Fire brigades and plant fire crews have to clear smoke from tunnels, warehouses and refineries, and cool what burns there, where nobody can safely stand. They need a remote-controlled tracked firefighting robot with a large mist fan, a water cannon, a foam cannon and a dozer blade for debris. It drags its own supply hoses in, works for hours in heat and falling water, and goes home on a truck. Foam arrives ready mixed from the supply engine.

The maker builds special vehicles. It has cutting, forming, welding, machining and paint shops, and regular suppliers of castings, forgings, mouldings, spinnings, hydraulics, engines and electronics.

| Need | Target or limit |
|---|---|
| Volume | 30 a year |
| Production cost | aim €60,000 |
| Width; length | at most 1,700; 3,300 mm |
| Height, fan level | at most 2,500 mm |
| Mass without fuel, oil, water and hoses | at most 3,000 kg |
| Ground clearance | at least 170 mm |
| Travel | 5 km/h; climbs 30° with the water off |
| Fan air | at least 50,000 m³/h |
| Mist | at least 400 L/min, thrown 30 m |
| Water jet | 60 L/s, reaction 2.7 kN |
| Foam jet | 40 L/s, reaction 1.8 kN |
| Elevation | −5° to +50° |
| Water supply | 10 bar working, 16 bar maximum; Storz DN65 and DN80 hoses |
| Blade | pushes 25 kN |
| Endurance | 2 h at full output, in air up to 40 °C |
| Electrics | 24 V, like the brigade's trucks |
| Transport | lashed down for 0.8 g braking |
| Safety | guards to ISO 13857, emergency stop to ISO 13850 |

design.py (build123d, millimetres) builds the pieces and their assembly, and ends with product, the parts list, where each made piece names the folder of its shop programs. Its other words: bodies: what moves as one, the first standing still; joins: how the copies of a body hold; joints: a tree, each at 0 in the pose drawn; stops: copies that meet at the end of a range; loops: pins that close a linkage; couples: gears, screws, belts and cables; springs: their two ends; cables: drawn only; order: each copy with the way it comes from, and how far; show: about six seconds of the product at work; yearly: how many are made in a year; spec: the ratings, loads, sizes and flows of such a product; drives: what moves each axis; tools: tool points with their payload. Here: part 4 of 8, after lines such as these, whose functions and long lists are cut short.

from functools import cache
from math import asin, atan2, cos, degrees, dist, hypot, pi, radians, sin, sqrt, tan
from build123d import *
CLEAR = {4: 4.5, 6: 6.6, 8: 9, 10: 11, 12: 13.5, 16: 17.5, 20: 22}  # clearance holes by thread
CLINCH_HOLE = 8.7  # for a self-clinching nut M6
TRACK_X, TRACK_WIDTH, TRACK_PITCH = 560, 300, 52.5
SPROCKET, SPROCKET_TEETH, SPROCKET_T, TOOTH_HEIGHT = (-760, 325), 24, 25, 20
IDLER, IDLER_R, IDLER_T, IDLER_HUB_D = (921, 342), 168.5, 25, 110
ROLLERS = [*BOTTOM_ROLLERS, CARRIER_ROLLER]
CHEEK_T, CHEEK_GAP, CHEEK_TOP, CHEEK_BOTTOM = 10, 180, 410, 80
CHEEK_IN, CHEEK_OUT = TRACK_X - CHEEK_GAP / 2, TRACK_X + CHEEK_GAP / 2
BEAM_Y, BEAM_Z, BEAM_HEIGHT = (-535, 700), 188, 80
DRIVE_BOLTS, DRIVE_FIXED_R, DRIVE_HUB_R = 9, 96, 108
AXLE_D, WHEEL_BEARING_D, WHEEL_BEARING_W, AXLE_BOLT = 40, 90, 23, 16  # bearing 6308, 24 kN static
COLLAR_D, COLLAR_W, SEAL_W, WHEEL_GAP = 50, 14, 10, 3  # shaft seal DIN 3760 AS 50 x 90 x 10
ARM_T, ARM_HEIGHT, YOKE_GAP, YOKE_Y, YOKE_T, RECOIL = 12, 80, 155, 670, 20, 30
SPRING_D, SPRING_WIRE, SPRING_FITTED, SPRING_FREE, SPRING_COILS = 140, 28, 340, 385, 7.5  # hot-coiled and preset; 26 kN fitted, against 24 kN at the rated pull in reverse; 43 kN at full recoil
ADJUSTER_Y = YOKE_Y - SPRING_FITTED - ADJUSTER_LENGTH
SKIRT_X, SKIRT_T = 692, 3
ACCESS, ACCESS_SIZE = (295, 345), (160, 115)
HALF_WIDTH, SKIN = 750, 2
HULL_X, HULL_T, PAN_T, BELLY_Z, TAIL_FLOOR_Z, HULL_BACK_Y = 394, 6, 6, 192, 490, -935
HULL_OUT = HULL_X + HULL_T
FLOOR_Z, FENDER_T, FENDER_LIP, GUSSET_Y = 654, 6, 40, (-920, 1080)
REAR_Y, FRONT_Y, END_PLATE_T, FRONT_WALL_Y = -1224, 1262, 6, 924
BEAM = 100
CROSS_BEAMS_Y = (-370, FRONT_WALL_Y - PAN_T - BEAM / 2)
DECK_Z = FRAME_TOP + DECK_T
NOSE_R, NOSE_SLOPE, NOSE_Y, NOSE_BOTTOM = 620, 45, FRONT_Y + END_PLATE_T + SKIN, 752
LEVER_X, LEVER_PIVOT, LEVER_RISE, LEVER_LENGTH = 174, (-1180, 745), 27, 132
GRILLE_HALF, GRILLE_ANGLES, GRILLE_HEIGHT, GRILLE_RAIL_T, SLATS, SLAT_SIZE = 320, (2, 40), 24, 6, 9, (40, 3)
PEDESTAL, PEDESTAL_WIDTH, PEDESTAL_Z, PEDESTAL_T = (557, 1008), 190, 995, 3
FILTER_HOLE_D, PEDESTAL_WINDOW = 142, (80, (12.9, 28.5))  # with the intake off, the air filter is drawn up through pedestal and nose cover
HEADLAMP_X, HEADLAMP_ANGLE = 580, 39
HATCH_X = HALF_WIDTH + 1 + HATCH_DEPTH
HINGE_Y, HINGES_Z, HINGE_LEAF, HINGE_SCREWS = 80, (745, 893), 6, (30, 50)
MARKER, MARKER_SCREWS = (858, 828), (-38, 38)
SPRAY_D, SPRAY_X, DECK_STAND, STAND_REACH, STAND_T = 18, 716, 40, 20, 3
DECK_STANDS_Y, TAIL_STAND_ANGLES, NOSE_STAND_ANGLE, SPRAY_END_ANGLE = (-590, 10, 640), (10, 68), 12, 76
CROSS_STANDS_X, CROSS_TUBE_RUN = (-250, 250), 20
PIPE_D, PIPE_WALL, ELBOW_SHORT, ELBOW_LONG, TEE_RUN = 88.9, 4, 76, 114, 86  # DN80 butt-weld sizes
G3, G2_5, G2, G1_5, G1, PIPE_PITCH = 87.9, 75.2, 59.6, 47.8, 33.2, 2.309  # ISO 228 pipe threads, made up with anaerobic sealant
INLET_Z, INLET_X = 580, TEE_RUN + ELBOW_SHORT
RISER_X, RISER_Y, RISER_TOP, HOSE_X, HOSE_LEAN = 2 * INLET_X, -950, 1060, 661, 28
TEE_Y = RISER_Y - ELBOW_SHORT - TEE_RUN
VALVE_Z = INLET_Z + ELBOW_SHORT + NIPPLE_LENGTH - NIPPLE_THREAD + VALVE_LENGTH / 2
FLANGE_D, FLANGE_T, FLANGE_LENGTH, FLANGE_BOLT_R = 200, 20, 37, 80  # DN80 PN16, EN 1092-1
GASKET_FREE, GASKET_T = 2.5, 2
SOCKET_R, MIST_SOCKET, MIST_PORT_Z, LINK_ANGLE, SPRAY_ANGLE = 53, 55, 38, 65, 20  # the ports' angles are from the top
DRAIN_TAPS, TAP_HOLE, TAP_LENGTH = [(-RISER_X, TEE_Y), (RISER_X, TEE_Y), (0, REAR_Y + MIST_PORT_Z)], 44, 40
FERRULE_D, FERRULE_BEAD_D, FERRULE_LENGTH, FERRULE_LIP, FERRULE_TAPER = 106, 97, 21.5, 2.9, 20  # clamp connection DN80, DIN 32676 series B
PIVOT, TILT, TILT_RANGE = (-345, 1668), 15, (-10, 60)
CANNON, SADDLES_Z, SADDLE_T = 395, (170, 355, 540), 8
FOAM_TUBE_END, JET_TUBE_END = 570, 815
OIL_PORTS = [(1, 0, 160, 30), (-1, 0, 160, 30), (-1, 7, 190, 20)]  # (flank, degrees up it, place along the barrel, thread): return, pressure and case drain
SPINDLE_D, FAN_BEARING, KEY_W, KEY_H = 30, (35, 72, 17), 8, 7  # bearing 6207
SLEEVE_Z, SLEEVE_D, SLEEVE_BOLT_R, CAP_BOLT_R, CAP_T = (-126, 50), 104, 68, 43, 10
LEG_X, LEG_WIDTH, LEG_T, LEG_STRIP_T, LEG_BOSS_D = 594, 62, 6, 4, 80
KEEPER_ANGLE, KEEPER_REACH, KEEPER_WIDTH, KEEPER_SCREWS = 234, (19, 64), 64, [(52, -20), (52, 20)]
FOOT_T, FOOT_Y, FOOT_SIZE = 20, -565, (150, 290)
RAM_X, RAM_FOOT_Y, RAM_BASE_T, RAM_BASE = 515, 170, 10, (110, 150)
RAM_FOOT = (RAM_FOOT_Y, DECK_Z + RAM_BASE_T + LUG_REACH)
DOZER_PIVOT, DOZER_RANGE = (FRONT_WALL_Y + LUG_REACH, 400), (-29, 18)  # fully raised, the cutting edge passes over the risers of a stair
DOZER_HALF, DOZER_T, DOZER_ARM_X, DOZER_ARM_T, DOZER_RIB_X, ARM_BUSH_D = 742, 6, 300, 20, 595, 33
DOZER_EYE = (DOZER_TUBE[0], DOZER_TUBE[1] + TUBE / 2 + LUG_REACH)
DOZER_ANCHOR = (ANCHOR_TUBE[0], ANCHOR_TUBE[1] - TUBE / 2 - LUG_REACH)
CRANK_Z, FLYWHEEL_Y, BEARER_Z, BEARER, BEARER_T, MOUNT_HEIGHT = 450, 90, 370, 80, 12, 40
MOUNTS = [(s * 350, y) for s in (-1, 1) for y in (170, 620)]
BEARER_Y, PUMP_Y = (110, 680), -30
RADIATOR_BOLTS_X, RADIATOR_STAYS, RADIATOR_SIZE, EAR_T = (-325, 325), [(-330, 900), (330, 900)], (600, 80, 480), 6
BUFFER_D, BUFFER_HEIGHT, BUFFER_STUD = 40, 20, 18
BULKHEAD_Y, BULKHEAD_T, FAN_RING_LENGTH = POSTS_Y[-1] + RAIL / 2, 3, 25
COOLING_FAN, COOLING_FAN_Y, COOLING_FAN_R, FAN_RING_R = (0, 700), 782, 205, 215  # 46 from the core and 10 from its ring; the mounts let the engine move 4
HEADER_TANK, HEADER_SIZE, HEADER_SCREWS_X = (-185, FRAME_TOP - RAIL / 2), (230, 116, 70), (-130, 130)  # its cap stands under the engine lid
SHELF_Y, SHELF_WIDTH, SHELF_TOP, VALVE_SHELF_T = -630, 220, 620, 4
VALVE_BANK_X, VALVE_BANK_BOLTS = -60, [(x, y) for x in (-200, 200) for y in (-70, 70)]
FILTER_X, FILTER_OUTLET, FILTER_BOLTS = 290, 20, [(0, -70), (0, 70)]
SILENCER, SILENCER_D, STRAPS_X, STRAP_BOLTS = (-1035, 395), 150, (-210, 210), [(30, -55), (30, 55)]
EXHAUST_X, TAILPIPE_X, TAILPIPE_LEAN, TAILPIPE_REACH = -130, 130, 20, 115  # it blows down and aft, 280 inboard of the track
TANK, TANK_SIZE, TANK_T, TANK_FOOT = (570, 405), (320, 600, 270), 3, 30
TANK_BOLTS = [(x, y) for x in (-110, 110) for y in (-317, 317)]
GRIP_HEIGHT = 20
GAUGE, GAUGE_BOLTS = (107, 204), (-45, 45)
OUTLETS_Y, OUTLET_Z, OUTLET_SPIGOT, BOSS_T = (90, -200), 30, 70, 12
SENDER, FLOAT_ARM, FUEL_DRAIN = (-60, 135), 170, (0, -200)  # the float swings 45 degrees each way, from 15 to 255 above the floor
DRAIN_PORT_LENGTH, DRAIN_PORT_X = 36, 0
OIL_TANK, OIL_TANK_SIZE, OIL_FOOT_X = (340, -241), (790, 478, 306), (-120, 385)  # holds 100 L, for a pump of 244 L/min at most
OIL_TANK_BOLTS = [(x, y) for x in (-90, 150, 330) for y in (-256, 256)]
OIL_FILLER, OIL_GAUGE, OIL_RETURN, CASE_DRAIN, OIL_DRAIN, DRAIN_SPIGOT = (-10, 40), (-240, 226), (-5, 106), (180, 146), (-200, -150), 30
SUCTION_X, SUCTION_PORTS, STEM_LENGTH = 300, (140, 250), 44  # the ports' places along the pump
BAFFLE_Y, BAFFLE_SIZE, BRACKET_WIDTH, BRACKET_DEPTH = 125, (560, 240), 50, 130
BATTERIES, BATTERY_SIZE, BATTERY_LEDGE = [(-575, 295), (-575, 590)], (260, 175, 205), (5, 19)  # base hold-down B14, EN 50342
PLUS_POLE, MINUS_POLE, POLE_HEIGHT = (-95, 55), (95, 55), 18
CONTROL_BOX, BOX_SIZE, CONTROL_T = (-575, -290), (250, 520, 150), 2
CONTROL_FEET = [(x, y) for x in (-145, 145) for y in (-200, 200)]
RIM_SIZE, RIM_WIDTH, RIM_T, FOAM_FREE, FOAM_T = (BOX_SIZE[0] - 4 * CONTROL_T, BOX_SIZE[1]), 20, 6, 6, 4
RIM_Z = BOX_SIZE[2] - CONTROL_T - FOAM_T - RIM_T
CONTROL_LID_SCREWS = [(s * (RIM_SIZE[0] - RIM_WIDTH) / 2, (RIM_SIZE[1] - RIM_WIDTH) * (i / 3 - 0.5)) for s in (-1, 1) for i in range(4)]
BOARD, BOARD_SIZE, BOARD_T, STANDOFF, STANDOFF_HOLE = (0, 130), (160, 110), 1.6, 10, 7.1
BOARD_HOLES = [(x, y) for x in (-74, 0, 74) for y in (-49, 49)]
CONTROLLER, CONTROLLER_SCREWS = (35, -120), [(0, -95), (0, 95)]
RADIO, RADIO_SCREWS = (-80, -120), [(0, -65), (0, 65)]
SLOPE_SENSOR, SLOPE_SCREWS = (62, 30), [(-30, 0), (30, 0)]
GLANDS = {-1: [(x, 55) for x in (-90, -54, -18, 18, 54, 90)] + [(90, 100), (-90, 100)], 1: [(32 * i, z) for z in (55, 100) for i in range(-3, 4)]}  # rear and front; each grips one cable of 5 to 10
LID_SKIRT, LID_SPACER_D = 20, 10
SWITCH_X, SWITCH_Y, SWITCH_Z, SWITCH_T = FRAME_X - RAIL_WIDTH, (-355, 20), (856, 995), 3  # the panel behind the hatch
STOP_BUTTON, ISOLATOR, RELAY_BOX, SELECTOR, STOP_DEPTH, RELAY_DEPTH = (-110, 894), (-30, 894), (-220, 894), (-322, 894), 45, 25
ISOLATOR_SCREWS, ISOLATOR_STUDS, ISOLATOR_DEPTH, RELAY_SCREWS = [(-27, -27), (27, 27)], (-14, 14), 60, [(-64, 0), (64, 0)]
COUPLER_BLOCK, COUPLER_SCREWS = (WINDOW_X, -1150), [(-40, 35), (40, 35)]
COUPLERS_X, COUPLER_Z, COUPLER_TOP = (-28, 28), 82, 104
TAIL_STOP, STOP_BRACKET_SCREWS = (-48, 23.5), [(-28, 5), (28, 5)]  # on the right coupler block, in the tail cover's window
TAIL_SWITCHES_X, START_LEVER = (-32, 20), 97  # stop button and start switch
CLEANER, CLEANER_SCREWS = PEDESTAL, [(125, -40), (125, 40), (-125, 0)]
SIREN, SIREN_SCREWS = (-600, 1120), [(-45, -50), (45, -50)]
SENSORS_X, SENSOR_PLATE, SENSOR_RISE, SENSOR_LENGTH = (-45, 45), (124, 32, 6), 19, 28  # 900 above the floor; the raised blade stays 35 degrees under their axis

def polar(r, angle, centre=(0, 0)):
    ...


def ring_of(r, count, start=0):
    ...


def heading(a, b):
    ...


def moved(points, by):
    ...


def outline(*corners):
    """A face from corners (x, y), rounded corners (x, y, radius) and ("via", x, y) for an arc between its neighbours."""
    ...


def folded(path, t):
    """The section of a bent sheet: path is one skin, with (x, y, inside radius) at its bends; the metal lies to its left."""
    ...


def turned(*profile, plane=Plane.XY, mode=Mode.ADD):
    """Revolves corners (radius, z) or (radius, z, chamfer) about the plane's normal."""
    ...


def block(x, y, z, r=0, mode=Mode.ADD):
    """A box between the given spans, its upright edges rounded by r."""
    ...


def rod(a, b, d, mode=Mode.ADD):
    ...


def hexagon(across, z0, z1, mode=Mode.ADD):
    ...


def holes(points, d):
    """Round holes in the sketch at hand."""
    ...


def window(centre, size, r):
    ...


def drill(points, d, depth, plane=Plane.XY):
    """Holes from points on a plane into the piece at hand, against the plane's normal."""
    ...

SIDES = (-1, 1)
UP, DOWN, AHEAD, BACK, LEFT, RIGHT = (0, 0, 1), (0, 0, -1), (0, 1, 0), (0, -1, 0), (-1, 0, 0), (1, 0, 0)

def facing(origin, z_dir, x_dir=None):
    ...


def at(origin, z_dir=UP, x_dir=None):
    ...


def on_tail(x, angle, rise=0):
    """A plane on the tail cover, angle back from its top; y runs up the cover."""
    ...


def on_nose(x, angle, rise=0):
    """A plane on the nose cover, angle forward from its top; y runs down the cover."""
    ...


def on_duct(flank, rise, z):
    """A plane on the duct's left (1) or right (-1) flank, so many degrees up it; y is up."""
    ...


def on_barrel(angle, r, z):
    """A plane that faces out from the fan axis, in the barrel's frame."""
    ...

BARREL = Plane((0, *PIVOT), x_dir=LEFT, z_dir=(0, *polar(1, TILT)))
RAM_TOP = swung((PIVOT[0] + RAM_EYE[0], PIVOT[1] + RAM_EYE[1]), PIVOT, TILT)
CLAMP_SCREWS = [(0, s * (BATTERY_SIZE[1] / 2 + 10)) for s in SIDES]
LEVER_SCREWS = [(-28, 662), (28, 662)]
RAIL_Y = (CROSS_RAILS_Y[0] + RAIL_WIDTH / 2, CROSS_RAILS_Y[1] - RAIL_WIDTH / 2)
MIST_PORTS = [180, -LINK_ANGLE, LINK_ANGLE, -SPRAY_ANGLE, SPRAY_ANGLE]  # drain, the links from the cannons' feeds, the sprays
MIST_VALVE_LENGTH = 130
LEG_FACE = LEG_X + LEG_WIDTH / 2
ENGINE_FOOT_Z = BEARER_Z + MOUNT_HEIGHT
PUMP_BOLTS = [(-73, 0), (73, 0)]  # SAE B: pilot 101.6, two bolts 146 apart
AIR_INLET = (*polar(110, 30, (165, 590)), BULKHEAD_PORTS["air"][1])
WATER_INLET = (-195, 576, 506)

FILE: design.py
def make_engine():
    with BuildPart() as part:
        block((-130, 130), (180, 680), (215, 330), 30)  # sump
        extrude(Plane.XZ.offset(-720) * outline((-165, 330, 20), (165, 330, 20), (165, 520, 30), (115, 590, 20), (115, 790, 10), (-115, 790, 10), (-115, 590, 20), (-165, 520, 30)), 720 - FLYWHEEL_Y - 30)
        block((-90, 90), (150, 700), (790, 865), 35)  # rocker cover
        rod((40, 620, 865), (40, 620, 890), 50)
        turned((0, PUMP_Y), (105, PUMP_Y), (105, PUMP_Y + 22), (195, FLYWHEEL_Y - 50), (202, FLYWHEEL_Y - 50), (202, FLYWHEEL_Y + 30), (0, FLYWHEEL_Y + 30), plane=facing((0, 0, CRANK_Z), AHEAD))  # SAE 4 bell housing
        for x, y in MOUNTS:
            block(sorted((x * 0.45, x + 35 * x / abs(x))), (y - 40, y + 40), (ENGINE_FOOT_Z, ENGINE_FOOT_Z + 14), 10)
        for y in (230, 350, 470, 590):
            for side in SIDES:
                rod((0, y, 730), (side * 160, y, 730), 42)
        rod((-165, 200, 730), (-165, 620, 730), 60)  # exhaust manifold
        rod((165, 200, 730), (165, 620, 730), 70)  # inlet manifold
        rod((165, 590, 730), (165, 590, 825), 62)
        rod((165, 590, AIR_INLET[2]), AIR_INLET, 52)
        rod((-150, 492, 482), WATER_INLET, 36)
        rod((-215, 250, 770), (-215, 400, 770), 125)  # exhaust collector
        rod((-215, 250, 770), (-215, 190, 770), 56)
        rod((205, 120, 530), (205, 350, 530), 95)  # starter
        rod((-195, 560, 610), (-195, 735, 610), 135)  # alternator
        block((-160, -110), (600, 700), (590, 630))
        block((110, 215), (400, 600), (570, 670), 15)  # injection pump
        rod((-150, 400, 480), (-270, 400, 480), 90)  # oil filter
        rod((0, 720, CRANK_Z), (0, 755, CRANK_Z), 150)
        rod((0, 720, COOLING_FAN[1]), (0, COOLING_FAN_Y + 2, COOLING_FAN[1]), 110)
        for angle in range(0, 360, 60):  # cooling fan
            extrude(Plane.XZ.offset(-COOLING_FAN_Y) * outline(*[polar(r, angle + a, COOLING_FAN) for r, a in ((45, -20), (COOLING_FAN_R, -14), (COOLING_FAN_R, 14), (45, 20))]), 14)
        drill([(0, CRANK_Z)], 101.7, 12, Plane.XZ.offset(-PUMP_Y))
        drill(moved(PUMP_BOLTS, (0, CRANK_Z)), 12, 24, Plane.XZ.offset(-PUMP_Y))
        drill(MOUNTS, CLEAR[12], 14, Plane.XY.offset(ENGINE_FOOT_Z + 14))
    return part.part


def make_engine_mount():
    with BuildPart() as part:
        turned((0, 0), (32, 0), (32, 4), (27, 20), (32, 36), (32, MOUNT_HEIGHT), (0, MOUNT_HEIGHT))
        rod((0, 0, 0), (0, 0, -14), 12)
        drill([(0, 0)], 12, 18, Plane.XY.offset(MOUNT_HEIGHT))
    return part.part


PUMP_PORTS, SUCTION = (110, 250, 350), (98, -44)


def make_pump():
    """Three sections along z from the flange: travel, fan and cylinders."""
    with BuildPart() as part:
        with BuildSketch():
            SlotOverall(180, 60)
            Circle(62)
            holes(PUMP_BOLTS, CLEAR[12])
        extrude(amount=16)
        rod((0, 0, 0), (0, 0, -9), 101.6)
        block((-55, 55), (-80, 80), (16, 185), 22)
        block((-52, 52), (-68, 68), (185, 310), 22)
        block((-42, 42), (-52, 52), (310, 390), 18)
        for z in PUMP_PORTS:
            rod((0, 0, z), (0, 98, z), 34)
        for z in SUCTION_PORTS:  # two of DN50 into a common gallery: 1 m/s
            rod((0, SUCTION[1], z), (*SUCTION, z), 64)
    return part.part


RADIATOR_Z = DOZER_PIVOT[1] + BEAM / 2 + BUFFER_HEIGHT
COWL_Y = BULKHEAD_Y + BULKHEAD_T - CROSS_BEAMS_Y[1]


def make_radiator():
    """Water and oil cores with their tanks; it stands on z = 0. Its cowl covers the whole core, and ends in a rubber lip on the bulkhead."""
    (width, depth, height), ear = RADIATOR_SIZE, COWL_Y + BUFFER_HEIGHT
    stays = [(x, z - RADIATOR_Z) for x, z in RADIATOR_STAYS]
    with BuildPart() as part:
        block((-345, 345), (-35, 35), (0, EAR_T), 8)
        block((-width / 2, width / 2), (COWL_Y, depth / 2), (EAR_T, height))
        block((2 - width / 2, width / 2 - 2), (COWL_Y, -depth / 2), (EAR_T + 2, height - 2), mode=Mode.SUBTRACT)
        for side, (x, z) in zip(SIDES, stays):
            block(sorted((side * width / 2, x + side * 22)), (ear, ear + EAR_T), (z - 22, z + 22))
        for z in range(70, 430, 20):
            block((-280, 280), (34, 41), (z, z + 8), mode=Mode.SUBTRACT)
        drill([(x, 0) for x in RADIATOR_BOLTS_X], CLEAR[10], EAR_T, Plane.XY.offset(EAR_T))
        drill(stays, CLEAR[10], EAR_T, Plane.XZ.offset(-ear))
    return part.part


def make_radiator_buffer():
    """Two carry the radiator, and two stay its top from the bulkhead."""
    r = BUFFER_D / 2
    with BuildPart() as part:
        turned((0, 0), (r, 0), (r, 3), (r - 2, BUFFER_HEIGHT / 2), (r, BUFFER_HEIGHT - 3), (r, BUFFER_HEIGHT), (0, BUFFER_HEIGHT))
        rod((0, 0, 0), (0, 0, -BUFFER_STUD), 10)
        drill([(0, 0)], 10, 12, Plane.XY.offset(BUFFER_HEIGHT))
    return part.part


def make_header_tank():
    """The coolant's highest point: it is checked and filled here. Its ears lie on y = 0, level with its top."""
    width, depth, height = HEADER_SIZE
    with BuildPart() as part:
        block((-width / 2, width / 2), (-4 - depth, -4), (-height, 0), 12)
        block((HEADER_SCREWS_X[0] - 15, HEADER_SCREWS_X[1] + 15), (-4, 0), (-20, 10))
        turned((0, 0), (20, 0), (20, 6), (30, 6), (30, 18, 3), (0, 18), plane=Plane((0, -80, 0)))  # pressure cap
        drill([(x, 0) for x in HEADER_SCREWS_X], CLEAR[6], 4, Plane.XZ.offset(4))
    return part.part


VALVE_SECTIONS = [58 * (i - 2.5) for i in range(6)]
PILOT_SHUT_OFF = sum(VALVE_SECTIONS[3:5]) / 2
TRACK_SECTIONS, BLADE_SECTION, TILT_SECTION, TOOL_SECTION, FAN_SECTION = {-1: 0, 1: 5}, 1, 2, 3, 4


def make_valve_bank():
    with BuildPart() as part:
        block((-215, 215), (-85, 85), (0, 10), 10)
        block((-180, 180), (-55, 55), (10, 110), 6)
        for x in VALVE_SECTIONS:
            rod((x, -105, 60), (x, 105, 60), 42)  # solenoids
            for y in (-25, 25):
                rod((x, y, 110), (x, y, 128), 27)
        rod((PILOT_SHUT_OFF, 0, 110), (PILOT_SHUT_OFF, 0, 160), 30)  # without current it shuts the hand levers' pilot oil off
        drill(VALVE_BANK_BOLTS, CLEAR[8], 10, Plane.XY.offset(10))
    return part.part


def make_oil_filter():
    with BuildPart() as part:
        block((-35, 35), (-85, 85), (0, 10), 10)
        turned((0, 10), (52, 10), (52, 60), (47, 60), (47, 220, 12), (0, 220))
        rod((-68, 0, 36), (0, 0, 36), 46)
        rod((0, 0, 0), (0, 0, -FILTER_OUTLET), 46)
        drill(FILTER_BOLTS, CLEAR[8], 10, Plane.XY.offset(10))
    return part.part


def make_silencer():
    r = SILENCER_D / 2
    with BuildPart() as part:
        turned((0, -300), (r, -300, 8), (r, 300, 8), (0, 300), plane=Plane.YZ)
        rod((EXHAUST_X, 0, 0), (EXHAUST_X, r + 15, 0), 54)
        for start, d, mode in ((0, 54, Mode.ADD), (r - 20, 50, Mode.SUBTRACT)):
            rod(*[(TAILPIPE_X, *polar(reach, 270 - TAILPIPE_LEAN)) for reach in (start, TAILPIPE_REACH)], d, mode)
    return part.part


def make_silencer_strap():
    r, top = SILENCER_D / 2, TAIL_FLOOR_Z - SILENCER[1]
    with BuildPart() as part:
        turned((r, -15), (r + 4, -15), (r + 4, 15), (r, 15), plane=Plane.YZ)
        block((-15, 15), (-20, 20), (r + 1, top))
        block((-15, 45), (-70, 70), (top - 8, top), 5)
        block((-12, 12), (-8, 8), (-r - 30, -r - 2))  # the band's ears and their screw
        rod((0, -22, -r - 18), (0, 22, -r - 18), 14)
        drill(STRAP_BOLTS, 8, 8, Plane.XY.offset(top))
    return part.part


CLEANER_OUTLET = (*polar(120, 205), AIR_INLET[2] - FLOOR_Z)


def make_air_cleaner():
    """Open at its top, where a rubber cuff meets the pedestal."""
    top, r = PEDESTAL_Z - PEDESTAL_T - FLOOR_Z, FILTER_HOLE_D / 2
    with BuildPart() as part:
        block((-140, 140), (-55, 55), (0, 6), 10)
        turned((0, 6), (90, 6), (90, 265, 12), (r + 1, 265), (r + 1, top), (r - 2, top), (r - 2, 255), (0, 255))
        rod((0, 0, CLEANER_OUTLET[2]), CLEANER_OUTLET, 52)
        drill(CLEANER_SCREWS, CLEAR[6], 6, Plane.XY.offset(6))
    return part.part


def tank_shell(width, length, height):
    """Floor and two sides, in the piece at hand; the floor runs on at both ends as the feet. x points outboard."""
    extrude(Plane.XZ * folded([(-width / 2, height), (-width / 2, 0, TANK_T), (width / 2, 0, TANK_T), (width / 2, height)], TANK_T), length / 2 + TANK_FOOT, both=True)
    for end in SIDES:
        extrude(Plane.YZ * outline((end * (length / 2 + 5), height + 1), (end * (length / 2 + 5), 60), (end * (length / 2 + TANK_FOOT + 1), 30), (end * (length / 2 + TANK_FOOT + 1), height + 1)), width, both=True, mode=Mode.SUBTRACT)


def tank_lid(width, length, height, neck):
    """Top and both ends, in the piece at hand."""
    extrude(Plane.YZ * folded([(length / 2, TANK_T), (length / 2, height - 5, TANK_T), (-length / 2, height - 5, TANK_T), (-length / 2, TANK_T)], TANK_T), width / 2 - TANK_T, both=True)
    for side in SIDES:  # clears the shell's bends
        extrude(Plane.XZ * outline((side * (width / 2 - TANK_T), 2 * TANK_T), (side * (width / 2 - 2 * TANK_T), TANK_T), (side * (width / 2 - TANK_T), TANK_T)), length, both=True, mode=Mode.SUBTRACT)
    drill([neck], 50.3, TANK_T, Plane.XY.offset(height - 5))


def make_tank_shell():
    """Of the fuel tank."""
    width = TANK_SIZE[0]
    with BuildPart() as part:
        tank_shell(*TANK_SIZE)
        drill(TANK_BOLTS, CLEAR[6], TANK_T, Plane.XY.offset(TANK_T))
        drill([(GAUGE[0], GAUGE[1] + z) for z in GAUGE_BOLTS], 6, TANK_T, Plane.YZ.offset(width / 2))
        for points, d in (([(y, OUTLET_Z) for y in OUTLETS_Y], DRAIN_SPIGOT), ([SENDER], OUTLET_SPIGOT)):
            drill(points, d + 0.5, TANK_T, Plane.YZ.offset(TANK_T - width / 2))
        drill([FUEL_DRAIN], DRAIN_SPIGOT + 0.5, TANK_T, Plane.XY.offset(TANK_T))
    return part.part


def make_tank_lid():
    with BuildPart() as part:
        tank_lid(*TANK_SIZE, (0, 0))
    return part.part


OIL_OUTLETS = [(SUCTION_X - OIL_TANK[0], PUMP_Y - port - OIL_TANK[1]) for port in SUCTION_PORTS]


def make_oil_tank_shell():
    width, length, height = OIL_TANK_SIZE
    with BuildPart() as part:
        tank_shell(*OIL_TANK_SIZE)
        for end in SIDES:  # it has feet only over the fender and the brackets
            for x in ((-width, OIL_FOOT_X[0]), (OIL_FOOT_X[1], width)):
                block(x, sorted((end * (length / 2 + 5), end * length)), (0, height), mode=Mode.SUBTRACT)
        for points, d in ((OIL_TANK_BOLTS, CLEAR[8]), (OIL_OUTLETS, OUTLET_SPIGOT + 0.5), ([OIL_DRAIN], DRAIN_SPIGOT + 0.5)):
            drill(points, d, TANK_T, Plane.XY.offset(TANK_T))
    return part.part


def make_oil_tank_lid():
    front, back = Plane.XZ.offset(TANK_T - OIL_TANK_SIZE[1] / 2), Plane.XZ.offset(OIL_TANK_SIZE[1] / 2)
    with BuildPart() as part:
        tank_lid(*OIL_TANK_SIZE, OIL_FILLER)
        drill([(OIL_GAUGE[0], OIL_GAUGE[1] + z) for z in GAUGE_BOLTS], 6, TANK_T, front)
        drill([OIL_RETURN], OUTLET_SPIGOT + 0.5, TANK_T, front)
        drill([CASE_DRAIN], DRAIN_SPIGOT + 0.5, TANK_T, back)
    return part.part


def make_tank_baffle():
    """Sends the returning oil round both its ends before it reaches the outlets."""
    width, height = BAFFLE_SIZE
    with BuildPart() as part:
        extrude(Plane.XY.offset(TANK_T) * folded([(-width / 2, -60), (-width / 2, 0, TANK_T), (width / 2, 0, TANK_T), (width / 2, -60)], TANK_T), height)
    return part.part


def make_tank_bracket():
    """Stands out from the hull's side under a foot of the oil tank; its top is z = 0."""
    tip, half = OIL_TANK[0] + OIL_FOOT_X[0], BRACKET_WIDTH / 2
    with BuildPart() as part:
        extrude(Plane.YZ.offset(tip) * folded([(half + 10, -BRACKET_DEPTH), (half + 10, 0, FENDER_T), (10 - half, 0)], FENDER_T), HULL_X - tip)
        extrude(Plane.XZ * outline((tip, -50), (tip, -BRACKET_DEPTH), (HULL_X - 20, -BRACKET_DEPTH)), BRACKET_WIDTH, both=True, mode=Mode.SUBTRACT)
        drill([(OIL_TANK[0] + OIL_TANK_BOLTS[0][0], 0)], 8, FENDER_T)
    return part.part


def tank_boss(thread, spigot, collar, depth=6):
    with BuildPart() as part:
        turned((thread / 2, -depth), (spigot / 2, -depth), (spigot / 2, 0), (collar / 2, 0), (collar / 2, BOSS_T, 1), (thread / 2, BOSS_T))
    return part.part


def make_filler_boss():
    return tank_boss(36, 50, 64)


def make_outlet_boss():
    return tank_boss(G2, OUTLET_SPIGOT, 78)


def make_drain_boss():
    return tank_boss(20, DRAIN_SPIGOT, 38)


def make_drain_port():
    """Tapped through: the oil tank's drain hose ends on it inside the hull, and its plug is reached from under the tail."""
    return tank_boss(20, DRAIN_SPIGOT, 38, DRAIN_PORT_LENGTH - BOSS_T)


FILLER_Z, OIL_FILLER_Z = (FLOOR_Z + size[2] - 5 + BOSS_T for size in (TANK_SIZE, OIL_TANK_SIZE))


def filler(seat):
    top = DECK_Z + 6 - seat
    with BuildPart() as part:
        turned((14, -14), (18, -14), (18, 0), (26, 0), (26, top - 20), (36, top - 20), (36, top, 3), (0, top), (0, top - 8), (14, top - 8))
        extrude(Plane.XZ * outline((-32, top), (32, top), (28, top + GRIP_HEIGHT, 5), (-28, top + GRIP_HEIGHT, 5)), 5, both=True)  # grip bar
    return part.part


def make_filler():
    return filler(FILLER_Z)


def make_oil_filler():
    return filler(OIL_FILLER_Z)


def hose_stem(thread, across, tail, bore, length):
    with BuildPart() as part:
        hexagon(across, 0, 10)
        rod((0, 0, -14), (0, 0, 0), thread)
        rod((0, 0, 10), (0, 0, length), tail)
        rod((0, 0, -14), (0, 0, length), bore, Mode.SUBTRACT)
    return part.part


def make_fuel_stem():
    return hose_stem(20, 27, 12, 8, 30)


def make_suction_stem():
    return hose_stem(G2, 70, 54, 48, STEM_LENGTH)


def make_return_stem():
    return hose_stem(G2, 70, 38, 32, STEM_LENGTH)


def make_drain_stem():
    return hose_stem(20, 27, 14, 9, STEM_LENGTH)


def make_drain_plug():
    with BuildPart() as part:
        hexagon(27, 0, 10)
        rod((0, 0, -14), (0, 0, 0), 20)
    return part.part


def make_level_gauge():
    with BuildPart() as part:
        block((-28, 28), (-62, 62), (0, 17), 12)
        block((-8, 8), (-32, 32), (14, 17), 7, Mode.SUBTRACT)
        drill([(0, z) for z in GAUGE_BOLTS], CLEAR[6], 17, Plane.XY.offset(17))
        drill([(0, z) for z in GAUGE_BOLTS], 13, 5, Plane.XY.offset(17))
    return part.part


SENDER_HEAD = 24


def make_fuel_sender():
    """Its float and arm point into the tank, toward -z; they are drawn at half full, and as one with the head"""
    with BuildPart() as part:
        hexagon(70, 0, 10)
        turned((0, -FLOAT_ARM - 50), (18, -FLOAT_ARM - 50, 4), (18, -FLOAT_ARM, 4), (2, -FLOAT_ARM), (2, -35), (16, -35), (16, -14), (G2 / 2, -14), (G2 / 2, 0), (12, 0), (12, SENDER_HEAD), (0, SENDER_HEAD))
    return part.part


def make_gauge_screw():
    """Hollow, so that the liquid reaches the gauge."""
    with BuildPart() as part:
        turned((1.25, -16), (3, -16), (3, 0), (6, 0), (6, 4, 0.5), (0, 4), (0, -3), (1.25, -3))
        hexagon(4, 1, 4, Mode.SUBTRACT)
    return part.part


def make_coupler_block():
    """Quick couplers for hydraulic tools, facing -y."""
    with BuildPart() as part:
        block((-58, 58), (-15, 50), (0, 8), 6)
        block((-62, 62), (-15, 20), (8, COUPLER_TOP), 5)
        drill(STOP_BRACKET_SCREWS, 6, 12, Plane.XY.offset(COUPLER_TOP))
        for x in COUPLERS_X:
            turned((9, 15), (15, 15), (15, 32), (20, 32), (20, 66, 2), (9, 66), plane=facing((x, 0, COUPLER_Z), BACK))
        drill(COUPLER_SCREWS, CLEAR[6], 8, Plane.XY.offset(8))
    return part.part


def make_lever_valve():
    """Its lever's pivot is the origin, along x."""
    back, foot = REAR_Y - LEVER_PIVOT[0], LEVER_SCREWS[0][1] - LEVER_PIVOT[1]
    with BuildPart() as part:
        block((-38, 38), (back, back + 8), (foot - 14, foot + 24))
        block((-19, 19), (back + 8, 50), (foot - 10, -22), 4)
        for side in SIDES:
            block(sorted((side * 8.1, side * 19)), (-16, 30), (-22, 16))
        rod((-19, 0, 0), (19, 0, 0), 8)
        drill([(x, -foot) for x, _ in LEVER_SCREWS], CLEAR[6], 8, facing((0, back + 8, 0), AHEAD))
    return part.part


def make_travel_lever():
    with BuildPart() as part:
        rod((-8, 0, 0), (8, 0, 0), 24)
        turned((0, 8), (4, 8), (4, LEVER_LENGTH - 45), (6, LEVER_LENGTH - 45), (9, LEVER_LENGTH - 8), (6, LEVER_LENGTH), (0, LEVER_LENGTH), plane=facing((0, 0, 0), (0, *polar(1, 180 - LEVER_RISE))))
        rod((-8, 0, 0), (8, 0, 0), 8.1, Mode.SUBTRACT)
    return part.part


# ---------------------------------------------------------------- electrics
def make_battery():
    (length, width, height), (inset, ledge) = BATTERY_SIZE, BATTERY_LEDGE
    with BuildPart() as part:
        block((-length / 2, length / 2), (-width / 2, width / 2), (0, ledge), 8)
        block((inset - length / 2, length / 2 - inset), (inset - width / 2, width / 2 - inset), (0, height), 8)
        chamfer(part.edges().group_by(Axis.Z)[-1], 4)
        for pole, d in ((PLUS_POLE, 18), (MINUS_POLE, 16)):
            rod((*pole, height), (*pole, height + POLE_HEIGHT), d)
    return part.part


FUSE_HEIGHT = 32


def make_battery_fuse():
    """Clamps on the plus pole; the main lead leaves its top."""
    with BuildPart() as part:
        block((-16, 16), (-16, 16), (0, FUSE_HEIGHT), 4)
        rod((0, 0, 0), (0, 0, 16), 18, Mode.SUBTRACT)
    return part.part


def make_battery_clamp():
    """A frame that lies on the ledge round the battery's base."""
    (length, width, _), (inset, ledge) = BATTERY_SIZE, BATTERY_LEDGE
    half, top = width / 2 + 34, ledge + TANK_T
    with BuildPart() as part:
        extrude(Plane.YZ * folded([(half, 0), (half, top, TANK_T), (-half, top, TANK_T), (-half, 0)], TANK_T), length / 2 + 15, both=True)
        block(*[(inset - 0.2 - size / 2, size / 2 + 0.2 - inset) for size in (length, width)], (0, top), 8, Mode.SUBTRACT)
        drill(CLAMP_SCREWS, CLEAR[6], TANK_T, Plane.XY.offset(top))
    return part.part


def make_control_box():
    """Floor, feet and both ends; the sides and the rim are welded on all round."""
    half, end = (size / 2 for size in RIM_SIZE)
    with BuildPart() as part:
        extrude(Plane.YZ * folded([(-end, RIM_Z), (-end, 0, CONTROL_T), (end, 0, CONTROL_T), (end, RIM_Z)], CONTROL_T), half, both=True)
        block((-half - 36, half + 36), (35 - end, end - 35), (0, CONTROL_T), 8)  # feet
        floor = Plane.XY.offset(CONTROL_T)
        drill(CONTROL_FEET, CLEAR[6], CONTROL_T, floor)
        drill(moved(BOARD_HOLES, BOARD), STANDOFF_HOLE, CONTROL_T, floor)
        drill(moved(CONTROLLER_SCREWS, CONTROLLER) + moved(RADIO_SCREWS, RADIO) + moved(SLOPE_SCREWS, SLOPE_SENSOR), STANDOFF_HOLE, CONTROL_T, floor)
        for side in SIDES:
            drill([(x, -side * z) for x, z in GLANDS[side]], 16.2, CONTROL_T, facing((0, side * end, 0), (0, side, 0)))
    return part.part


def make_control_side():
    end = RIM_SIZE[1] / 2 - CONTROL_T
    with BuildPart() as part:
        extrude(outline((-end, CONTROL_T, CONTROL_T + 0.5), (end, CONTROL_T, CONTROL_T + 0.5), (end, RIM_Z), (-end, RIM_Z)), CONTROL_T)
    return part.part


def rim_frame(hole, t):
    with BuildPart() as part:
        with BuildSketch():
            Rectangle(*RIM_SIZE)
            window((0, 0), [size - 2 * RIM_WIDTH for size in RIM_SIZE], 6)
            holes(CONTROL_LID_SCREWS, hole)
        extrude(amount=t)
    return part.part


def make_control_rim():
    return rim_frame(6, RIM_T)


def make_lid_gasket():
    """Drawn at its free thickness; the lid squeezes it by a third."""
    return rim_frame(LID_SPACER_D + 0.2, FOAM_FREE)


def make_lid_spacer():
    """Lies in a hole of the gasket, and sets its squeeze."""
    return bearing_ring(6.4, LID_SPACER_D, FOAM_T)


def make_control_lid():
    """No lead hangs on it; lifted by its skirts' height, it comes out through the hatch."""
    width, length, height = BOX_SIZE
    with BuildPart() as part:
        extrude(Plane.XZ * folded([(width / 2, height - LID_SKIRT), (width / 2, height, CONTROL_T), (-width / 2, height, CONTROL_T), (-width / 2, height - LID_SKIRT)], CONTROL_T), length / 2, both=True)
        drill(CONTROL_LID_SCREWS, CLEAR[6], CONTROL_T, Plane.XY.offset(height))
    return part.part


def make_switch_panel():
    with BuildPart() as part:
        with BuildSketch():
            add(outline((SWITCH_Y[0], SWITCH_Z[0], 8), (SWITCH_Y[1], SWITCH_Z[0], 8), (SWITCH_Y[1], SWITCH_Z[1]), (SWITCH_Y[0], SWITCH_Z[1])))
            holes([STOP_BUTTON, SELECTOR], 22.3)
            holes([ISOLATOR, RELAY_BOX], 54)
            holes(moved(ISOLATOR_SCREWS, ISOLATOR) + moved(RELAY_SCREWS, RELAY_BOX), 4)
        extrude(amount=SWITCH_T)
    return part.part


def make_power_board():
    with BuildPart() as part:
        with BuildSketch():
            Rectangle(*BOARD_SIZE)
            holes(BOARD_HOLES, 4.3)
        extrude(amount=BOARD_T)
    return part.part


def make_controller():
    with BuildPart() as part:
        block((-65, 65), (-105, 105), (0, 4), 8)
        block((-65, 65), (-85, 85), (4, 42), 8)
        for x in (-30, 30):
            block((x - 20, x + 20), (20, 70), (42, 58), 5)  # keyed sockets
        drill(CONTROLLER_SCREWS, CLEAR[4], 4, Plane.XY.offset(4))
    return part.part


def make_radio():
    with BuildPart() as part:
        block((-32, 32), (-75, 75), (0, 4), 6)
        block((-32, 32), (-55, 55), (4, 48), 6)
        drill(RADIO_SCREWS, CLEAR[4], 4, Plane.XY.offset(4))
    return part.part


def make_slope_sensor():
    with BuildPart() as part:
        block((-36, 36), (-20, 20), (0, 4), 6)
        block((-24, 24), (-20, 20), (4, 26), 6)
        drill(SLOPE_SCREWS, CLEAR[4], 4, Plane.XY.offset(4))
    return part.part


def make_stop_button():
    with BuildPart() as part:
        turned((0, -STOP_DEPTH), (11, -STOP_DEPTH), (11, 0), (15, 0), (15, 8), (9, 8), (9, 16), (20, 16), (20, 24), (12, 30), (0, 30))
    return part.part


def make_selector():
    """Remote or local; its key comes out in either."""
    with BuildPart() as part:
        turned((0, -STOP_DEPTH), (11, -STOP_DEPTH), (11, 0), (15, 0), (15, 12, 2), (0, 12))
        block((-1.5, 1.5), (-11, 11), (12, 36), 1)
    return part.part


def make_start_switch():
    """Live only in local: held up it cranks the engine, held down it stops it."""
    with BuildPart() as part:
        turned((0, -STOP_DEPTH), (11, -STOP_DEPTH), (11, 0), (15, 0), (15, 8), (7, 24), (4, 24), (4, START_LEVER - 45), (6, START_LEVER - 45), (9, START_LEVER - 8), (6, START_LEVER), (0, START_LEVER))
    return part.part


def make_stop_bracket():
    y, z = TAIL_STOP
    with BuildPart() as part:
        extrude(Plane.YZ * folded([(y, z + 19), (y, 0, SWITCH_T), (20, 0)], SWITCH_T), 56, both=True)
        drill([(x, z) for x in TAIL_SWITCHES_X], 22.3, SWITCH_T, Plane.XZ.offset(-y))
        drill(STOP_BRACKET_SCREWS, CLEAR[6], SWITCH_T, Plane.XY.offset(SWITCH_T))
    return part.part


def make_isolator():
    """Its two studs M10 stand behind the panel."""
    with BuildPart() as part:
        block((-35, 35), (-35, 35), (0, 6), 8)
        turned((0, -40), (26, -40), (26, 16, 2), (0, 16))
        block((-24, 24), (-6, 6), (16, 34), 4)
        for x in ISOLATOR_STUDS:
            rod((x, 0, -40), (x, 0, -ISOLATOR_DEPTH), 10)
        drill([(-y, z) for y, z in ISOLATOR_SCREWS], CLEAR[4], 6, Plane.XY.offset(6))
    return part.part


def make_relay_box():
    """Its cover faces the hatch; its keyed socket stands behind the panel."""
    with BuildPart() as part:
        block((-72, 72), (-38, 38), (0, 6), 8)
        block((-54, 54), (-38, 38), (6, 38), 8)
        rod((0, 0, 0), (0, 0, -RELAY_DEPTH), 52)
        drill(RELAY_SCREWS, CLEAR[4], 6, Plane.XY.offset(6))
    return part.part


def make_panel_nut():
    with BuildPart() as part:
        hexagon(30, 0, 6)
        rod((0, 0, 0), (0, 0, 6), 22, Mode.SUBTRACT)
    return part.part


def make_siren():
    with BuildPart() as part:
        block((-58, 58), (-62, 0), (0, 4), 6)
        block((-20, 20), (-25, 0), (4, 40))
        turned((0, -35), (34, -35, 4), (34, 10), (60, 75), (56, 75), (20, 20), (0, 20), plane=facing((0, 0, 68), AHEAD))
        drill(SIREN_SCREWS, CLEAR[6], 4, Plane.XY.offset(4))
    return part.part

def make_range_sensor():
    with BuildPart() as part:
        turned((0, -SENSOR_LENGTH), (8, -SENSOR_LENGTH), (8, 0), (12, 0), (12, 4, 1), (0, 4))
    return part.part


def make_antenna():
    with BuildPart() as part:
        turned((0, -16), (8, -16), (8, 0), (35, 0), (35, 8), (26, 15), (0, 15))
    return part.part


# ---------------------------------------------------------------- standard parts
ACROSS = {4: 7, 6: 10, 8: 13, 10: 16, 12: 18, 16: 24, 20: 30}
HEAD = {6: 4, 8: 5.3, 10: 6.4, 12: 7.5, 16: 10}
NUT = {8: 6.8, 10: 8.4, 16: 14.8, 20: 18}
LOCK_NUT = {8: 9.2, 10: 11.4, 16: 19.6, 20: 24}


@cache
def standard(name):
    """A catalogue part by its name, such as ISO4017 M12x30."""
    kind, size = name.split()
    d, *rest = (float(n) for n in size.lstrip("M").split("x"))
    length = rest[0] if rest else 0
    with BuildPart() as part:
        if kind == "ISO4017":
            hexagon(ACROSS[d], 0, HEAD[d])
            rod((0, 0, 0), (0, 0, -length), d)
        elif kind == "ISO4762":
            turned((0, -length), (d / 2, -length), (d / 2, 0), (ACROSS[d] / 2, 0), (ACROSS[d] / 2, d), (0, d))
            hexagon({4: 3, 6: 5, 8: 6, 10: 8, 12: 10}[d], 0.45 * d, d, Mode.SUBTRACT)
        elif kind == "ISO7380":
            turned((0, -length), (d / 2, -length), (d / 2, 0), (0.875 * d, 0), (0.875 * d, 0.08 * d), ("via", 0.7 * d, 0.35 * d), (0.38 * d, 0.55 * d), (0, 0.55 * d))
            hexagon({6: 4, 8: 5, 10: 6}[d], 0.2 * d, d, Mode.SUBTRACT)
        elif kind == "TAPPING":
            turned((0, -length), (0.5, -length), (d / 2, 0.8 * d - length), (d / 2, 0), (0.95 * d, 0), (0.95 * d, 0.48 * d), (0.63 * d, 0.83 * d), (0, 0.83 * d))
        elif kind == "ISO7089":
            turned((d / 2 + 0.5, 0), ({16: 15, 20: 18.5}[d], 0), ({16: 15, 20: 18.5}[d], 3), (d / 2 + 0.5, 3))
        elif kind == "CLINCH":
            turned((d / 2, -0.9), (CLINCH_HOLE / 2, -0.9), (CLINCH_HOLE / 2, 0), (5.5, 0), (5.5, 4), (d / 2, 4))
        elif kind == "STANDOFF":
            turned((d / 2, 0), (STANDOFF_HOLE / 2, 0), (STANDOFF_HOLE / 2, length), (d / 2, length))
        elif kind == "GLAND":
            hexagon(19, 0, 3.5)
            turned((0, -8), (8, -8), (8, 3.5), (7.6, 3.5), (7.6, 5.5), (10.6, 5.5), (10.6, 19), (7.6, 25), (0, 25))
            rod((0, 0, -8), (0, 0, 25), 10, Mode.SUBTRACT)
        else:
            height = {"ISO4032": NUT, "ISO7040": NUT, "ISO4035": {16: 8, 20: 10}}[kind][d]
            hexagon(ACROSS[d], 0, height)
            if kind == "ISO7040":
                rod((0, 0, height), (0, 0, LOCK_NUT[d]), 0.9 * ACROSS[d])
            rod((0, 0, 0), (0, 0, 30), d, Mode.SUBTRACT)
    return part.part


def bearing_ring(bore, outer, width):
    with BuildPart() as part:
        turned((bore / 2, 0), (outer / 2, 0), (outer / 2, width), (bore / 2, width))
    return part.part


def make_wheel_bearing_inner():
    return bearing_ring(AXLE_D, 56, WHEEL_BEARING_W)


def make_wheel_bearing_outer():
    return bearing_ring(56.1, WHEEL_BEARING_D, WHEEL_BEARING_W)


def make_wheel_seal():
    """The space behind it is packed with grease."""
    return bearing_ring(COLLAR_D, WHEEL_BEARING_D, SEAL_W)


def make_fan_bearing_inner():
    return bearing_ring(FAN_BEARING[0], 47, FAN_BEARING[2])


def make_fan_bearing_outer():
    return bearing_ring(47.1, *FAN_BEARING[1:])


# ---------------------------------------------------------------- where the copies lie, left before right
HERE = [Location()]


def across(x, t, y=0, z=0):
    """A plate drawn in (y, z), from x outward, on both sides."""
    return [at((-x - t, y, z), RIGHT), at((x, y, z), RIGHT)]


def outward(side, x, y, z):
    return at((side * x, y, z), (side, 0, 0), (0, side, 0))


def on(places, points, z=0, down=False):
    """Places at points of other places' own xy planes, facing the same way or down."""
    return [place * Location((x, y, z), (180 * down, 0, 0)) for place in places for x, y in points]


def on_sides(x, points):
    return [outward(s, x, y, z) for s in SIDES for y, z in points]


def barrel(origin=(0, 0, 0), z_dir=UP, x_dir=None):
    return BARREL.location * at(origin, z_dir, x_dir)


def along_barrel(*z):
    return [barrel((0, 0, place)) for place in z]


def radial(angle):
    """A plate drawn in (radius, along the barrel)."""
    return barrel((0, 0, 0), (*polar(1, angle - 90), 0), (*polar(1, angle), 0))


def on_flanks(z, turn=0):
    """A plate across the barrel on its left flank, and turned over on its right."""
    return [barrel((0, 0, z + SADDLE_T * (k < 0)), (0, 0, k), (k, 0, 0)) * Rot(Z=turn) for k in FLANKS]


def fork(x, pin, up, head):
    """A clevis: its pin lies along z with the head toward that side, and its lugs stand along y."""
    return at((x, *pin), (head, 0, 0), Vector(0, *up).cross(Vector(head, 0, 0)))


FLANKS = (1, -1)  # left and right in the barrel's frame
ORIGIN = [(0, 0)]
WHEELS = [(at((s * TRACK_X, y, z), RIGHT), CHEEK_GAP / 2) for s in SIDES for y, z in ROLLERS] + [(at((s * TRACK_X, *IDLER), RIGHT), YOKE_GAP / 2) for s in SIDES]
AXLE_ENDS = [wheel * Rot(X=flip) * Pos(Z=half) for wheel, half in WHEELS for flip in (180, 0)]
DRIVES = [outward(s, CHEEK_IN, *SPROCKET) for s in SIDES]
FORKS = [*[fork(s * RAM_X, RAM_FOOT, (0, 1), s) for s in SIDES], *[fork(s * RAM_X, RAM_TOP, polar(1, TILT - 90), s) for s in SIDES],
         *[fork(s * DOZER_ARM_X, DOZER_PIVOT, (1, 0), -s) for s in SIDES], fork(0, DOZER_ANCHOR, (0, -1), 1), fork(0, DOZER_EYE, (0, 1), 1)]
NEAR_FORKS = 6  # a grease gun reaches these; the last two are greased through lines
RAM_WAY, DOZER_RAM_WAY = (0, *polar(1, heading(RAM_FOOT, RAM_TOP))), (0, *polar(1, heading(DOZER_ANCHOR, DOZER_EYE)))
LEAN = Vector(0, *polar(1, 90 + HOSE_LEAN))
UNION_Z = RISER_TOP + ELBOW_SHORT
UNIONS = [at((s * (RISER_X + HOSE_X) / 2, RISER_Y, UNION_Z), (s, 0, 0), BACK) for s in SIDES]
HOSE_FEET = [Vector(s * HOSE_X, RISER_Y, UNION_Z) + LEAN * ELBOW_SHORT for s in SIDES]
FERRULES = [at(foot, tuple(LEAN)) for foot in HOSE_FEET]
HOSE_CLAMPS = on(FERRULES, ORIGIN, FERRULE_LENGTH + GASKET_T / 2)
JOINT_X = CANNON + ELBOW_LONG + FLANGE_LENGTH + GASKET_T / 2
FLANGE_JOINTS = [barrel((k * JOINT_X, CANNON, 0), (k, 0, 0)) for k in FLANKS]
TUBE_ENDS = [barrel((k * CANNON, CANNON, end)) for k, end in zip(FLANKS, (FOAM_TUBE_END, JET_TUBE_END))]
FUEL_TANK_PLACE, OIL_TANK_PLACE = Pos(*TANK, FLOOR_Z), Pos(*OIL_TANK, FLOOR_Z)
FUEL_OUTLETS = [FUEL_TANK_PLACE * at((-TANK_SIZE[0] / 2, y, OUTLET_Z), LEFT) for y in OUTLETS_Y]
SENDER_INLET, FUEL_SUMP = FUEL_TANK_PLACE * at((-TANK_SIZE[0] / 2, *SENDER), LEFT), on([FUEL_TANK_PLACE], [FUEL_DRAIN], 0, True)
SUCTION_OUTLETS = on([OIL_TANK_PLACE], OIL_OUTLETS, 0, True)
RETURN_INLET = OIL_TANK_PLACE * at((OIL_RETURN[0], OIL_TANK_SIZE[1] / 2, OIL_RETURN[1]), AHEAD)
DRAINS = [OIL_TANK_PLACE * at((CASE_DRAIN[0], -OIL_TANK_SIZE[1] / 2, CASE_DRAIN[1]), BACK), *on([OIL_TANK_PLACE], [OIL_DRAIN], 0, True)]
FILLERS = [OIL_TANK_PLACE * Pos(*OIL_FILLER, OIL_FILLER_Z - FLOOR_Z), Pos(*TANK, FILLER_Z)]
GAUGES = [OIL_TANK_PLACE * at((OIL_GAUGE[0], OIL_TANK_SIZE[1] / 2, OIL_GAUGE[1]), AHEAD, LEFT), FUEL_TANK_PLACE * at((TANK_SIZE[0] / 2, *GAUGE), RIGHT)]
BOX = Pos(*CONTROL_BOX, FLOOR_Z)
BOX_GLANDS = [BOX * at((x, s * BOX_SIZE[1] / 2, z), (0, s, 0)) for s in SIDES for x, z in GLANDS[s]]
HATCH = at((-HATCH_X, 0, 0), LEFT, BACK)
HINGES = [at((-HATCH_X - HINGE_LEAF, HINGE_Y, z), DOWN, LEFT) for z in HINGES_Z]
CAMERA = Pos(-PEDESTAL[0], PEDESTAL[1], PEDESTAL_Z)
INTAKE = Pos(*PEDESTAL, PEDESTAL_Z)
COVER_STANDS = [seat.location * Rot(Z=90 - 90 * s) for s in SIDES for seat in (*[on_tail(s * SPRAY_X, a) for a in TAIL_STAND_ANGLES], on_nose(s * SPRAY_X, NOSE_STAND_ANGLE))]
COVER_STANDS += [on_nose(x, NOSE_SLOPE).location * Location((0, CROSS_TUBE_RUN, 0), (0, 0, -90)) for x in CROSS_STANDS_X]
DECK_STANDS = [at((s * SPRAY_X, y, DECK_Z + SKIN), UP, (s, 0, 0)) for s in SIDES for y in DECK_STANDS_Y]
HEADLAMPS = [on_nose(s * HEADLAMP_X, HEADLAMP_ANGLE).location for s in SIDES]
GRILLE_SLATS = [on_nose(0, GRILLE_ANGLES[0] + (GRILLE_ANGLES[1] - GRILLE_ANGLES[0]) * (i + 0.5) / SLATS, GRILLE_HEIGHT / 2).location * Rot(X=20) for i in range(SLATS)]
SENSOR_PLACE = at((GRILLE_SLATS[-1] * Pos(0, SLAT_SIZE[0] / 2 - SENSOR_PLATE[2], SLAT_SIZE[1] / 2)).position, AHEAD, LEFT)
OIL_ELBOWS = [BARREL.location * on_duct(*port).location for *port, _ in OIL_PORTS]
LEG_FEET = [Pos(s * LEG_X, FOOT_Y, DECK_Z) for s in SIDES]
KEEPERS = [at((s * LEG_FACE, *PIVOT), (s, 0, 0), (0, *polar(1, KEEPER_ANGLE))) for s in SIDES]
RAM_FEET = [Pos(s * RAM_X, RAM_FOOT_Y, DECK_Z) for s in SIDES]
LEVERS = [Pos(s * LEVER_X, *LEVER_PIVOT) for s in SIDES]
CANNON_VALVES = [at((s * RISER_X, RISER_Y, VALVE_Z), UP, (-s, 0, 0)) for s in SIDES]
MIST_INLET = at((0, REAR_Y, INLET_Z), AHEAD, UP)
MIST_VALVE, MIST_OUTLET = (MIST_INLET * Pos(Z=MIST_SOCKET + share * MIST_VALVE_LENGTH) for share in (0.5, 1))
SMALL_STEMS = [MIST_INLET * on_barrel(angle, SOCKET_R, MIST_PORT_Z).location for angle in MIST_PORTS[1:]]
CHECK_VALVES = [at((s * RISER_X, TEE_Y, INLET_Z + SOCKET_R), UP, (-s, 0, 0)) for s in SIDES]
TAPS = [at((x, y, INLET_Z - SOCKET_R), DOWN) for x, y in DRAIN_TAPS]
PUMP = at((0, PUMP_Y, CRANK_Z), BACK)
RADIATOR, BULKHEAD, HEADER = Pos(0, CROSS_BEAMS_Y[1], RADIATOR_Z), at((0, BULKHEAD_Y + BULKHEAD_T, 0), BACK), Pos(HEADER_TANK[0], RAIL_Y[1], HEADER_TANK[1])
BUFFERS = on([RADIATOR], [(x, 0) for x in RADIATOR_BOLTS_X], -BUFFER_HEIGHT) + on([BULKHEAD], RADIATOR_STAYS, 0, True)
VALVE_BANK, OIL_FILTER = (Pos(x, SHELF_Y, SHELF_TOP) for x in (VALVE_BANK_X, FILTER_X))
FAN_BEARINGS = along_barrel(SLEEVE_Z[0] + 3, SLEEVE_Z[1] - 3 - FAN_BEARING[2])
MARKERS = on_sides(HALF_WIDTH, [MARKER])
ACCESS_PLATES = on_sides(SKIRT_X + SKIRT_T, [ACCESS])
COUPLER_BLOCKS = [Pos(s * COUPLER_BLOCK[0], COUPLER_BLOCK[1], FLOOR_Z) for s in SIDES]
STOP_BRACKET = COUPLER_BLOCKS[1] * Pos(Z=COUPLER_TOP)
TAIL_SWITCHES = [STOP_BRACKET * at((x, *TAIL_STOP), BACK) for x in TAIL_SWITCHES_X]
STOP_BUTTONS = [outward(-1, SWITCH_X, *STOP_BUTTON), TAIL_SWITCHES[0]]
MODE_SWITCHES = [outward(-1, SWITCH_X, *SELECTOR), TAIL_SWITCHES[1]]
STRAPS = [Pos(x, *SILENCER) for x in STRAPS_X]
BATTERY_PLACES = [at((x, y, FLOOR_Z), UP, BACK) for x, y in BATTERIES]
MAIN_FUSE = BATTERY_PLACES[0] * Pos(*PLUS_POLE, BATTERY_SIZE[2] + 2)

PLACES = {
    "Rubber track": [at((s * TRACK_X, 0, 0), RIGHT) for s in SIDES],
    "Sprocket": on_sides(TRACK_X, [SPROCKET]),
    "Travel motor": DRIVES,
    "Travel hub": DRIVES,
    "Travel motor screw": on(DRIVES, ring_of(DRIVE_FIXED_R, DRIVE_BOLTS, 90), -CHEEK_T, True),
    "Sprocket screw": on(DRIVES, ring_of(DRIVE_HUB_R, DRIVE_BOLTS, 90), CHEEK_GAP / 2 + SPROCKET_T / 2),
    "Inner cheek": across(CHEEK_IN - CHEEK_T, CHEEK_T),
    "Drive tube": [outward(s, HULL_OUT, *SPROCKET) for s in SIDES],
    "Outer cheek": across(CHEEK_OUT, CHEEK_T),
    "Track beam": [at((s * TRACK_X, BEAM_Y[0], BEAM_Z + BEAM_HEIGHT / 2), AHEAD) for s in SIDES],
    "Adjuster seat": [at((s * TRACK_X, ADJUSTER_Y, IDLER[1]), BACK) for s in SIDES],
    "Guide bar": [at((s * TRACK_X + u * (CHEEK_GAP / 2 - 6), IDLER[0] + 70, IDLER[1] + v * (ARM_HEIGHT / 2 + 10.5)), BACK) for s in SIDES for u in (-s, s) for v in SIDES],
    "Track roller": [wheel for wheel, _ in WHEELS[:-2]],
    "Roller axle": [wheel for wheel, _ in WHEELS[:-2]],
    "Idler hub": [wheel for wheel, _ in WHEELS[-2:]],
    "Idler disc": [wheel for wheel, _ in WHEELS[-2:]],
    "Idler axle": [wheel for wheel, _ in WHEELS[-2:]],
    "Wheel bearing inner ring": on(AXLE_ENDS, ORIGIN, -COLLAR_W - WHEEL_BEARING_W),
    "Wheel bearing outer ring": on(AXLE_ENDS, ORIGIN, -COLLAR_W - WHEEL_BEARING_W),
    "Wheel seal": on(AXLE_ENDS, ORIGIN, -WHEEL_GAP - SEAL_W),
    "Axle collar": on(AXLE_ENDS, ORIGIN, -COLLAR_W),
    "Axle bolt, thread lock": on(AXLE_ENDS[:-4], ORIGIN, CHEEK_T) + on(AXLE_ENDS[-4:], ORIGIN, ARM_T),
    "Yoke arm": [at((s * TRACK_X + x, *IDLER), RIGHT) for s in SIDES for x in (-YOKE_GAP / 2 - ARM_T, YOKE_GAP / 2)],
    "Yoke plate": [at((s * TRACK_X, YOKE_Y, IDLER[1]), AHEAD) for s in SIDES],
    "Recoil spring": [at((s * TRACK_X, YOKE_Y - SPRING_FITTED, IDLER[1]), AHEAD) for s in SIDES],
    "Track adjuster": [at((s * TRACK_X, ADJUSTER_Y, IDLER[1]), AHEAD) for s in SIDES],
